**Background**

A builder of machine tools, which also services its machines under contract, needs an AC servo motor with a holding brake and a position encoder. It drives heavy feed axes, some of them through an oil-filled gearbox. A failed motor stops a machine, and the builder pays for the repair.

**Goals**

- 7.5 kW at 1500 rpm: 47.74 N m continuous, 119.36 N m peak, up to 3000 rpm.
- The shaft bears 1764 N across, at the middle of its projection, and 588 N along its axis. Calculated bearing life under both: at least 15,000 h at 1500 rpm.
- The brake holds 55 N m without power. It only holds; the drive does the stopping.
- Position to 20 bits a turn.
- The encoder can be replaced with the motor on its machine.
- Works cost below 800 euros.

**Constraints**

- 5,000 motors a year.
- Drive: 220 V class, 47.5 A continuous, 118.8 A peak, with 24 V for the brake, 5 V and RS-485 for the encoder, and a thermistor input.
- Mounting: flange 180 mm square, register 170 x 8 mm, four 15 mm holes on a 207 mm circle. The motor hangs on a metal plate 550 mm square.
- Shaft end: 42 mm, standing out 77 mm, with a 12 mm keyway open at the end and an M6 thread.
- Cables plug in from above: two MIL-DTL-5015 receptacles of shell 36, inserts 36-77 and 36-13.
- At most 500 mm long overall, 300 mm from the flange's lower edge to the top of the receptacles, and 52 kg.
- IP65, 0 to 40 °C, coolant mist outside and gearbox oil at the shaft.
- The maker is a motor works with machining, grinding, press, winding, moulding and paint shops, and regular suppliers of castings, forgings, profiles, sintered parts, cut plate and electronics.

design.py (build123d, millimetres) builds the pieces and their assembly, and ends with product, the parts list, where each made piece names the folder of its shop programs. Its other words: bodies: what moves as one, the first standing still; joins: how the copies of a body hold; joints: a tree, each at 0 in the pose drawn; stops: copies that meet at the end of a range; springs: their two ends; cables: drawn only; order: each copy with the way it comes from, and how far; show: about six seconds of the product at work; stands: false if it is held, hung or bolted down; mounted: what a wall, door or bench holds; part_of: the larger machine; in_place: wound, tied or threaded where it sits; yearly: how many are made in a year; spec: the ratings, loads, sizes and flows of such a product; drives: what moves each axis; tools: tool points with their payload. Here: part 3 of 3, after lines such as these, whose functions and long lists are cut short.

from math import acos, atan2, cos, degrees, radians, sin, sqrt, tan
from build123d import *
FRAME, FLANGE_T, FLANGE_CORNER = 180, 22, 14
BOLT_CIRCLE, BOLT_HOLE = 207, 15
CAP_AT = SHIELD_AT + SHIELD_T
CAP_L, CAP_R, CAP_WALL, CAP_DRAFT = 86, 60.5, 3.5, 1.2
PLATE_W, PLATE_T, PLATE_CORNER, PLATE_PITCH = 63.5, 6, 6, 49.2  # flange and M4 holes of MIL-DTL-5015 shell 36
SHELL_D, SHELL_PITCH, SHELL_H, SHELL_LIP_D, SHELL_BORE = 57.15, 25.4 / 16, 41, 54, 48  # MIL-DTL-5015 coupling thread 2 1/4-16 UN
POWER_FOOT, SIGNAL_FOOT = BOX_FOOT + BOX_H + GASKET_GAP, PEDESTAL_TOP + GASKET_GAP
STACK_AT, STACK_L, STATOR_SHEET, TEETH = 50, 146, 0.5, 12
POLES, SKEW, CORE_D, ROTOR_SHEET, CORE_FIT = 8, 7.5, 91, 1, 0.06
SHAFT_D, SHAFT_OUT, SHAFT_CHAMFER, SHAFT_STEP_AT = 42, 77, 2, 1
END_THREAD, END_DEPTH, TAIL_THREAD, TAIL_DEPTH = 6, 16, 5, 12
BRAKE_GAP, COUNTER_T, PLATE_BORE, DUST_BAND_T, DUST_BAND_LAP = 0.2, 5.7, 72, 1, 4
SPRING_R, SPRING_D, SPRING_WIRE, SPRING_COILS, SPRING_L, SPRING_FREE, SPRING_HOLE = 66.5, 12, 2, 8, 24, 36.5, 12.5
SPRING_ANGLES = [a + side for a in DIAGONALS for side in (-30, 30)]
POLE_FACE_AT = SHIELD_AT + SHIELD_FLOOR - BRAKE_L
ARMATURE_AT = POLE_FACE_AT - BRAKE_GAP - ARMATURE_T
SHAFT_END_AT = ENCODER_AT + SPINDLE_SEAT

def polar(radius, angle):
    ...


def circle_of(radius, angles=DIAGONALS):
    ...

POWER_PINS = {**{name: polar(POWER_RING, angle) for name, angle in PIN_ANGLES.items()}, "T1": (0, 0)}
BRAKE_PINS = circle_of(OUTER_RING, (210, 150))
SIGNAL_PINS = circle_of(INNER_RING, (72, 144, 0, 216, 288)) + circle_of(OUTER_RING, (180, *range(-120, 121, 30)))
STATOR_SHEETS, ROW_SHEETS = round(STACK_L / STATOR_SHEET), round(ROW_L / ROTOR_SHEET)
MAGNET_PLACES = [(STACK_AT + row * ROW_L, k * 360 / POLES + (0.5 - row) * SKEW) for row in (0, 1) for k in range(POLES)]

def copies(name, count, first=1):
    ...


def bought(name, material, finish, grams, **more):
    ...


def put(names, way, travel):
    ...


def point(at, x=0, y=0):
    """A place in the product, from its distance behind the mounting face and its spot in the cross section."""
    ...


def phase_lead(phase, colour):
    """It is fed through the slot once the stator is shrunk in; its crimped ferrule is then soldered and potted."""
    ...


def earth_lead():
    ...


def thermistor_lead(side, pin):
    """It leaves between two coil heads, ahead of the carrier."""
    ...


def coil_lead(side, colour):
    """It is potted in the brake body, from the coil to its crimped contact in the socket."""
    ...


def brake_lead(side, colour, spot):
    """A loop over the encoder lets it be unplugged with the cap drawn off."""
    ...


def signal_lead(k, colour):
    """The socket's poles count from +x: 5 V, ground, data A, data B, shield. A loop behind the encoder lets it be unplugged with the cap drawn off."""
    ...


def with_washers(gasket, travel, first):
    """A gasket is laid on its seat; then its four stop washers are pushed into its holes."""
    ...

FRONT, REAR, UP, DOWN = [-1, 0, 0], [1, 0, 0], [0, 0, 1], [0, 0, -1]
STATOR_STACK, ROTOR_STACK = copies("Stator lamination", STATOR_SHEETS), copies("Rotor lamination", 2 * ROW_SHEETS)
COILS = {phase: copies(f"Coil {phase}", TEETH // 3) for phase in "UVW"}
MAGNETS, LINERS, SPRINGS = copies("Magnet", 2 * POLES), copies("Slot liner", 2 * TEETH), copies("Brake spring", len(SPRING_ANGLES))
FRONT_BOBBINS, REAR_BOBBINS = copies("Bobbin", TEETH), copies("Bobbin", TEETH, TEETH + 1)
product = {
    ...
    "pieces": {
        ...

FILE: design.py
        "Box screw": {"bought": "ISO4762 M4x65", "finish": "blackened steel"},
        "Receptacle screw": {"bought": "ISO4762 M4x35", "finish": "blackened steel"},
        "Earth screw": {"bought": "ISO4762 M5x10"},
        "Centre screw": {"bought": "ISO4762 M5x14"},
        "Brake screw": {"bought": "ISO4762 M6x14"},
        "Board screw": {"bought": "ISO4762 M2.5x6"},
        "Cover screw": {"bought": "ISO4762 M2.5x16"},
        "Counterplate screw": {"bought": "ISO10642 M6x30"},
        "Retainer screw": {"bought": "ISO7380 M4x12"},
        "Leaf screw": {"bought": "ISO7380 M3x6"},
        "Stator set screw": {"bought": "ISO4026 M6x10"},
        "Dowel": {"bought": "ISO2338 4x12"},
        "Eye bolt": bought("lifting eye bolt DIN 580 M8", "mild steel S235", "zinc steel", 60),
        "Warning label": bought("warning label ISO 7010 W017, hot surface, side 50", "PET", "#f0b400 plastic", 0.3),
    },
    "bodies": {
        "frame": ["Housing-1"],
        # The lined disc turns with the rotor, and floats along its splines once released
        "rotor": ["Shaft-1", *ROTOR_STACK, *MAGNETS, "Magnet band-1", *copies("Balance ring", 2), "Front bearing inner ring-1", "Rear bearing inner ring-1",
                  "Front circlip-1", "Core circlip-1", "Rear circlip-1", "Hub key-1", "Brake hub-1", "Hub circlip-1", "Brake disc-1", *copies("Brake lining", 2), "Encoder hub-1",
                  *copies("Encoder bearing inner ring", 2), "Encoder circlip-1", "Code disc-1", "Centre screw-1"],
        "armature": ["Armature-1"],
    },
    "joins": [
        *[[sheet, "Housing-1", "press"] for sheet in STATOR_STACK],
        *[[a, b, "glue"] for a, b in zip(STATOR_STACK, STATOR_STACK[1:])],
        # The winding's varnish bonds bobbins, liners, coils and carrier into one
        *[[name, STATOR_STACK[0], "glue"] for name in FRONT_BOBBINS], *[[name, STATOR_STACK[-1], "glue"] for name in REAR_BOBBINS],
        *[["Busbar carrier-1", name, "glue"] for name in REAR_BOBBINS], ["Thermistor-1", "Coil W-1", "glue"], ["Busbar potting-1", "Busbar carrier-1", "glue"],
        *[[name, bobbin, "tie"] for name, bobbin in zip(COILS["U"] + COILS["V"] + COILS["W"], REAR_BOBBINS)],
        *[[name, bar, "solder"] for phase in "UVW" for name in COILS[phase] for bar in (f"Busbar {phase}-1", "Star busbar-1")],
        *[[name, f"Busbar {phase}-1", "solder"] for name, phase in zip(copies("Lead ferrule", 3), "UVW")],
        # The bearings are pressed on cold by their inner rings; core and balance rings are shrunk on warm
        *[[name, "Shaft-1", "press"] for name in (*ROTOR_STACK, *copies("Balance ring", 2), "Front bearing inner ring-1", "Rear bearing inner ring-1", "Hub key-1")],
        *[[name, ROTOR_STACK[k // POLES * ROW_SHEETS + ROW_SHEETS // 2], "glue"] for k, name in enumerate(MAGNETS)],
        *[["Magnet band-1", name, "tie"] for name in MAGNETS],
        ["Oil seal-1", "Front flange-1", "press"], ["Dowel-1", "Housing-1", "press"], ["Dowel-2", "Housing-1", "press"], ["Rating label-1", "Housing-1", "glue"],
        ["Warning label-1", "Housing-1", "glue"],
        # The eye bolts are screwed down on their collars with thread-locking compound
        *[[name, "Housing-1", "glue"] for name in copies("Eye bolt", 2)],
        ["Brake coil-1", "Brake body-1", "glue"], ["Brake socket-1", "Brake body-1", "glue"], ["Brake plug-1", "Brake socket-1", "snap"],
        ["Dust band-1", "Brake body-1", "press"], ["Bearing sleeve-1", "Rear shield-1", "press"],
        ["Brake lining-1", "Brake disc-1", "glue"], ["Brake lining-2", "Brake disc-1", "glue"],
        *[[name, "Encoder body-1", "glue"] for name in copies("Encoder bearing outer ring", 2)],
        *[[name, "Encoder hub-1", "press"] for name in copies("Encoder bearing inner ring", 2)],
        ["Code disc-1", "Encoder hub-1", "glue"], ["Encoder socket-1", "Encoder board-1", "solder"],
        # The encoder's plug locks inside its socket
        ["Encoder plug-1", "Encoder socket-1", "press"],
    ],
    "joints": [
        {"name": "shaft", "type": "hinge", "on": "frame", "moves": "rotor", "at": point(0), "axis": REAR},
        {"name": "brake release", "type": "slide", "on": "frame", "moves": "armature", "at": point(ARMATURE_AT), "axis": REAR, "range": [0, BRAKE_GAP]},
    ],
    "stops": [{"joint": "brake release", "at": 0, "between": ["Armature-1", "Brake lining-2"]},
              {"joint": "brake release", "at": BRAKE_GAP, "between": ["Armature-1", "Brake body-1"]}],
    "springs": [{"copy": name, "from": ["armature", point(POLE_FACE_AT - BRAKE_GAP, *spot)], "to": ["frame", point(POLE_FACE_AT - BRAKE_GAP + SPRING_L, *spot)]}
                for name, spot in zip(SPRINGS, circle_of(SPRING_R, SPRING_ANGLES))],
    "drives": [{"joint": "shaft", "by": ["Coil U-1", "Magnet-1"], "rated": 47.74, "peak": 119.36, "speed": 18000, "brake": True}],
    "tools": [{"on": "Shaft-1", "at": point(-SHAFT_OUT / 2), "payload_kg": 180}],
    # Rails, all from the servo drive in its cabinet, which fuses them, limits the current, and whose stop circuit cuts the phases and the brake supply:
    #   U, V, W   220 V class, 47.5 A rated, 118.8 A peak: three power pins, leads of 8 mm2, ferrules, phase busbars, coils, star busbar
    #   PE        a power pin, lead of 8 mm2, lug on a bright seat and a screw of its own in the housing
    #   T1, T2    2.5 V from the drive's thermistor input, which trips at 145 C: two power pins with reducing bushes, leads of 0.25 mm2, PTC on a coil's head
    #   24 V      0.83 A from the drive's brake relay: two brake pins of the rear receptacle, leads of 0.25 mm2, plug, socket, brake coil
    #   5 V       0.1 A: signal pins, plug, encoder board (3.3 V regulator, sensor, processor, thermistor); RS-485 pair with its TVS array, and shield beside it
    "cables": [
        *[phase_lead(phase, colour) for phase, colour in zip("UVW", ("red", "white", "black"))],
        earth_lead(), thermistor_lead(-1, "T1"), thermistor_lead(1, "T2"),
        *[brake_lead(*wire) for wire in zip((-1, 1), ("yellow", "blue"), BRAKE_PINS)],
        *[coil_lead(*wire) for wire in zip((-1, 1), ("yellow", "blue"))],
        *[signal_lead(*wire) for wire in enumerate(("red", "black", "blue", "white", "grey"))],
    ],
    "order": [
        {"group": "housing", "steps": [
            {"put": ["Housing-1"]}, put("Stator set screw-1", UP, 20),
            {"group": "stator", "steps": [
                {"put": STATOR_STACK[:1]},
                *[put(sheet, REAR, 2) for sheet in STATOR_STACK[1:]],
                # The bonded stack is snapped apart at its webs; each segment is insulated and wound alone, and the ring is closed again on its tongues
                # A liner is laid on the loose segment with its flap opened, and shut over the finished coil
                {"put": LINERS[:TEETH], "in_place": "opened"}, {"put": LINERS[TEETH:], "in_place": "opened"}, put(FRONT_BOBBINS, FRONT, 20), put(REAR_BOBBINS, REAR, 20),
                *[{"put": COILS[phase], "in_place": "wound"} for phase in "UVW"],
                put("Thermistor-1", REAR, 20), put("Busbar carrier-1", REAR, 20), put(["Busbar U-1", "Busbar V-1", "Busbar W-1", "Star busbar-1"], REAR, 20)]},
            # The stack's groove runs on the set screw, which clocks it while the housing is hot
            put("@stator", FRONT, 220),
            # The phase leads come in through the slot; they are soldered into their forks and potted from the cooled housing's open rear
            put(copies("Lead ferrule", 3), REAR, 55), {"put": ["Busbar potting-1"], "in_place": "poured"},
            put("Dowel-1", FRONT, 20), put("Dowel-2", REAR, 20),
            # The leads pass up through gaskets and box, and their contacts click into the receptacle before it is lowered
            put("Earth lug-1", UP, 20), put("Lock washer-1", UP, 20), put("Earth screw-1", UP, 25),
            *with_washers("Box gasket-1", 20, 1), put("Connector box-1", UP, 30),
            *with_washers("Receptacle gasket-1", 10, 5),
            put(["Power receptacle-1", "Power insert-1", *copies("Power pin", len(POWER_PINS))], UP, 30),
            put(copies("Seal washer", 4), UP, 45), put(copies("Box screw", 4), UP, 75)]},
        {"group": "rotor", "steps": [
            {"put": ["Shaft-1"]},
            put("Balance ring-1", REAR, 280), *[put(name, REAR, SHAFT_END_AT - STACK_AT + 1 - k * ROTOR_SHEET) for k, name in enumerate(ROTOR_STACK)],
            *[put(name, [0, *polar(1, angle)], 20) for name, (_, angle) in zip(MAGNETS, MAGNET_PLACES)],
            put("Balance ring-2", REAR, 130), put("Core circlip-1", REAR, 130), {"put": ["Magnet band-1"], "in_place": "wound"},
            put("Hub key-1", UP, 50), put("Brake hub-1", REAR, 110), put("Hub circlip-1", REAR, 80),
            # The bearing is locked in the flange away from the magnets; a sleeve through the seal's bore then presses its inner ring on the shaft
            {"group": "flange", "steps": [
                {"put": ["Front flange-1"]}, put(["Front bearing inner ring-1", "Front bearing outer ring-1"], REAR, 30), put("Bearing retainer-1", REAR, 10),
                put(copies("Retainer screw", 4), REAR, 20), put("Flange O-ring-1", REAR, 25)]},
            put("@flange", FRONT, 130), put("Front circlip-1", FRONT, 100)]},
        # The rotor stands with the shaft's output end on the nest's anvil, where a fork only keeps the flange from turning; the cooled housing is lowered over it on guide posts
        {"put": ["@rotor"]}, put("@housing", REAR, 310), put(copies("Flange screw", 4), FRONT, 45),
        {"group": "brake", "steps": [
            {"put": ["Brake body-1"]}, put("Brake coil-1", FRONT, 25), put("Brake socket-1", REAR, 10), put(SPRINGS, FRONT, 30), put(copies("Brake spacer", 4), FRONT, 20), put("Armature-1", FRONT, 25),
            {"group": "friction disc", "steps": [{"put": ["Brake disc-1"]}, put("Brake lining-1", FRONT, 10), put("Brake lining-2", REAR, 10)]},
            put("@friction disc", FRONT, 20), put("Counterplate-1", FRONT, 20), put(copies("Counterplate screw", 4), FRONT, 35), put("Dust band-1", FRONT, 30)]},
        {"group": "shield", "steps": [
            {"put": ["Rear shield-1"]}, put("Bearing sleeve-1", FRONT, 50), put("Shield O-ring-1", FRONT, 15), put("Cap O-ring-1", REAR, 30),
            put("@brake", FRONT, 40), put(copies("Brake screw", 4), REAR, 45)]},
        # Fed through its socket, the brake is open while its disc finds the hub's teeth; the rear bearing follows through the open sleeve, pressed against the anvil under the shaft
        put("@shield", REAR, 105), put(copies("Shield screw", 4), REAR, 40), put("Wave spring-1", REAR, 50),
        put(["Rear bearing inner ring-1", "Rear bearing outer ring-1"], REAR, 50), put("Rear circlip-1", REAR, 30),
        {"group": "encoder", "steps": [
            {"put": ["Encoder hub-1"]},
            put(["Encoder bearing inner ring-2", "Encoder bearing outer ring-2"], FRONT, 25), put("Encoder wave spring-1", FRONT, 25),
            put(["Encoder bearing inner ring-1", "Encoder bearing outer ring-1"], FRONT, 25),
            put("Encoder circlip-1", FRONT, 10), put("Encoder body-1", FRONT, 30), put("Code disc-1", REAR, 10), put("Encoder board-1", REAR, 10),
            put("Encoder socket-1", REAR, 10), put(copies("Board screw", 3), REAR, 15), put("Encoder cover-1", REAR, 20), put(copies("Cover screw", 2), REAR, 25),
            put("Encoder leaf-1", FRONT, 10), put(copies("Leaf screw", 2), FRONT, 15)]},
        put("@encoder", REAR, 25), put("Centre screw-1", REAR, 40), put(copies("Leaf screw", 2, 3), REAR, 45), put("Encoder plug-1", UP, 15), put("Brake plug-1", REAR, 20),
        {"group": "cap", "steps": [
            {"put": ["Encoder cap-1"]}, *with_washers("Receptacle gasket-2", 10, 9),
            put(["Encoder receptacle-1", "Encoder insert-1", *copies("Signal pin", len(SIGNAL_PINS)), *copies("Brake pin", 2)], UP, 30),
            put(copies("Seal washer", 4, 5), UP, 45), put(copies("Receptacle screw", 4), UP, 50)]},
        put("@cap", REAR, 70), put(copies("Cap screw", 4), REAR, 100),
        put("Oil seal-1", FRONT, 100), put("Rating label-1", UP, 10),
        put("Warning label-1", UP, 10), put(copies("Eye bolt", 2), UP, 20),
    ],
    "show": [{"move": {"brake release": BRAKE_GAP}, "seconds": 0.4}, {"move": {"shaft": 180}, "seconds": 1}, {"move": {"shaft": 1080}, "seconds": 2.4, "steady": True},
             {"move": {"shaft": 720}, "seconds": 1.8}, {"move": {"brake release": 0}, "seconds": 0.4}],
    "spec": {
        "size": [SHAFT_OUT + CAP_AT + CAP_L, FRAME, FRAME / 2 + POWER_FOOT + SHELL_H], "grams": 46000, "volts": 220, "watts": 7500, "ip": 65,
        "mates": [["Front flange-1", f"PCD {BOLT_CIRCLE}"], ["Shaft-1", f"M{END_THREAD}"], ["Connector box-1", f"holes {PLATE_PITCH}"]],
        "loads": [{"on": "Shaft-1", "newtons": 1764, "way": [0, 0, -1], "at": point(-SHAFT_OUT / 2)},
                  {"on": "Shaft-1", "newtons": 588, "way": REAR, "at": point(-SHAFT_OUT)}, {"joint": "shaft", "newton_metres": 119.36}],
    },
}
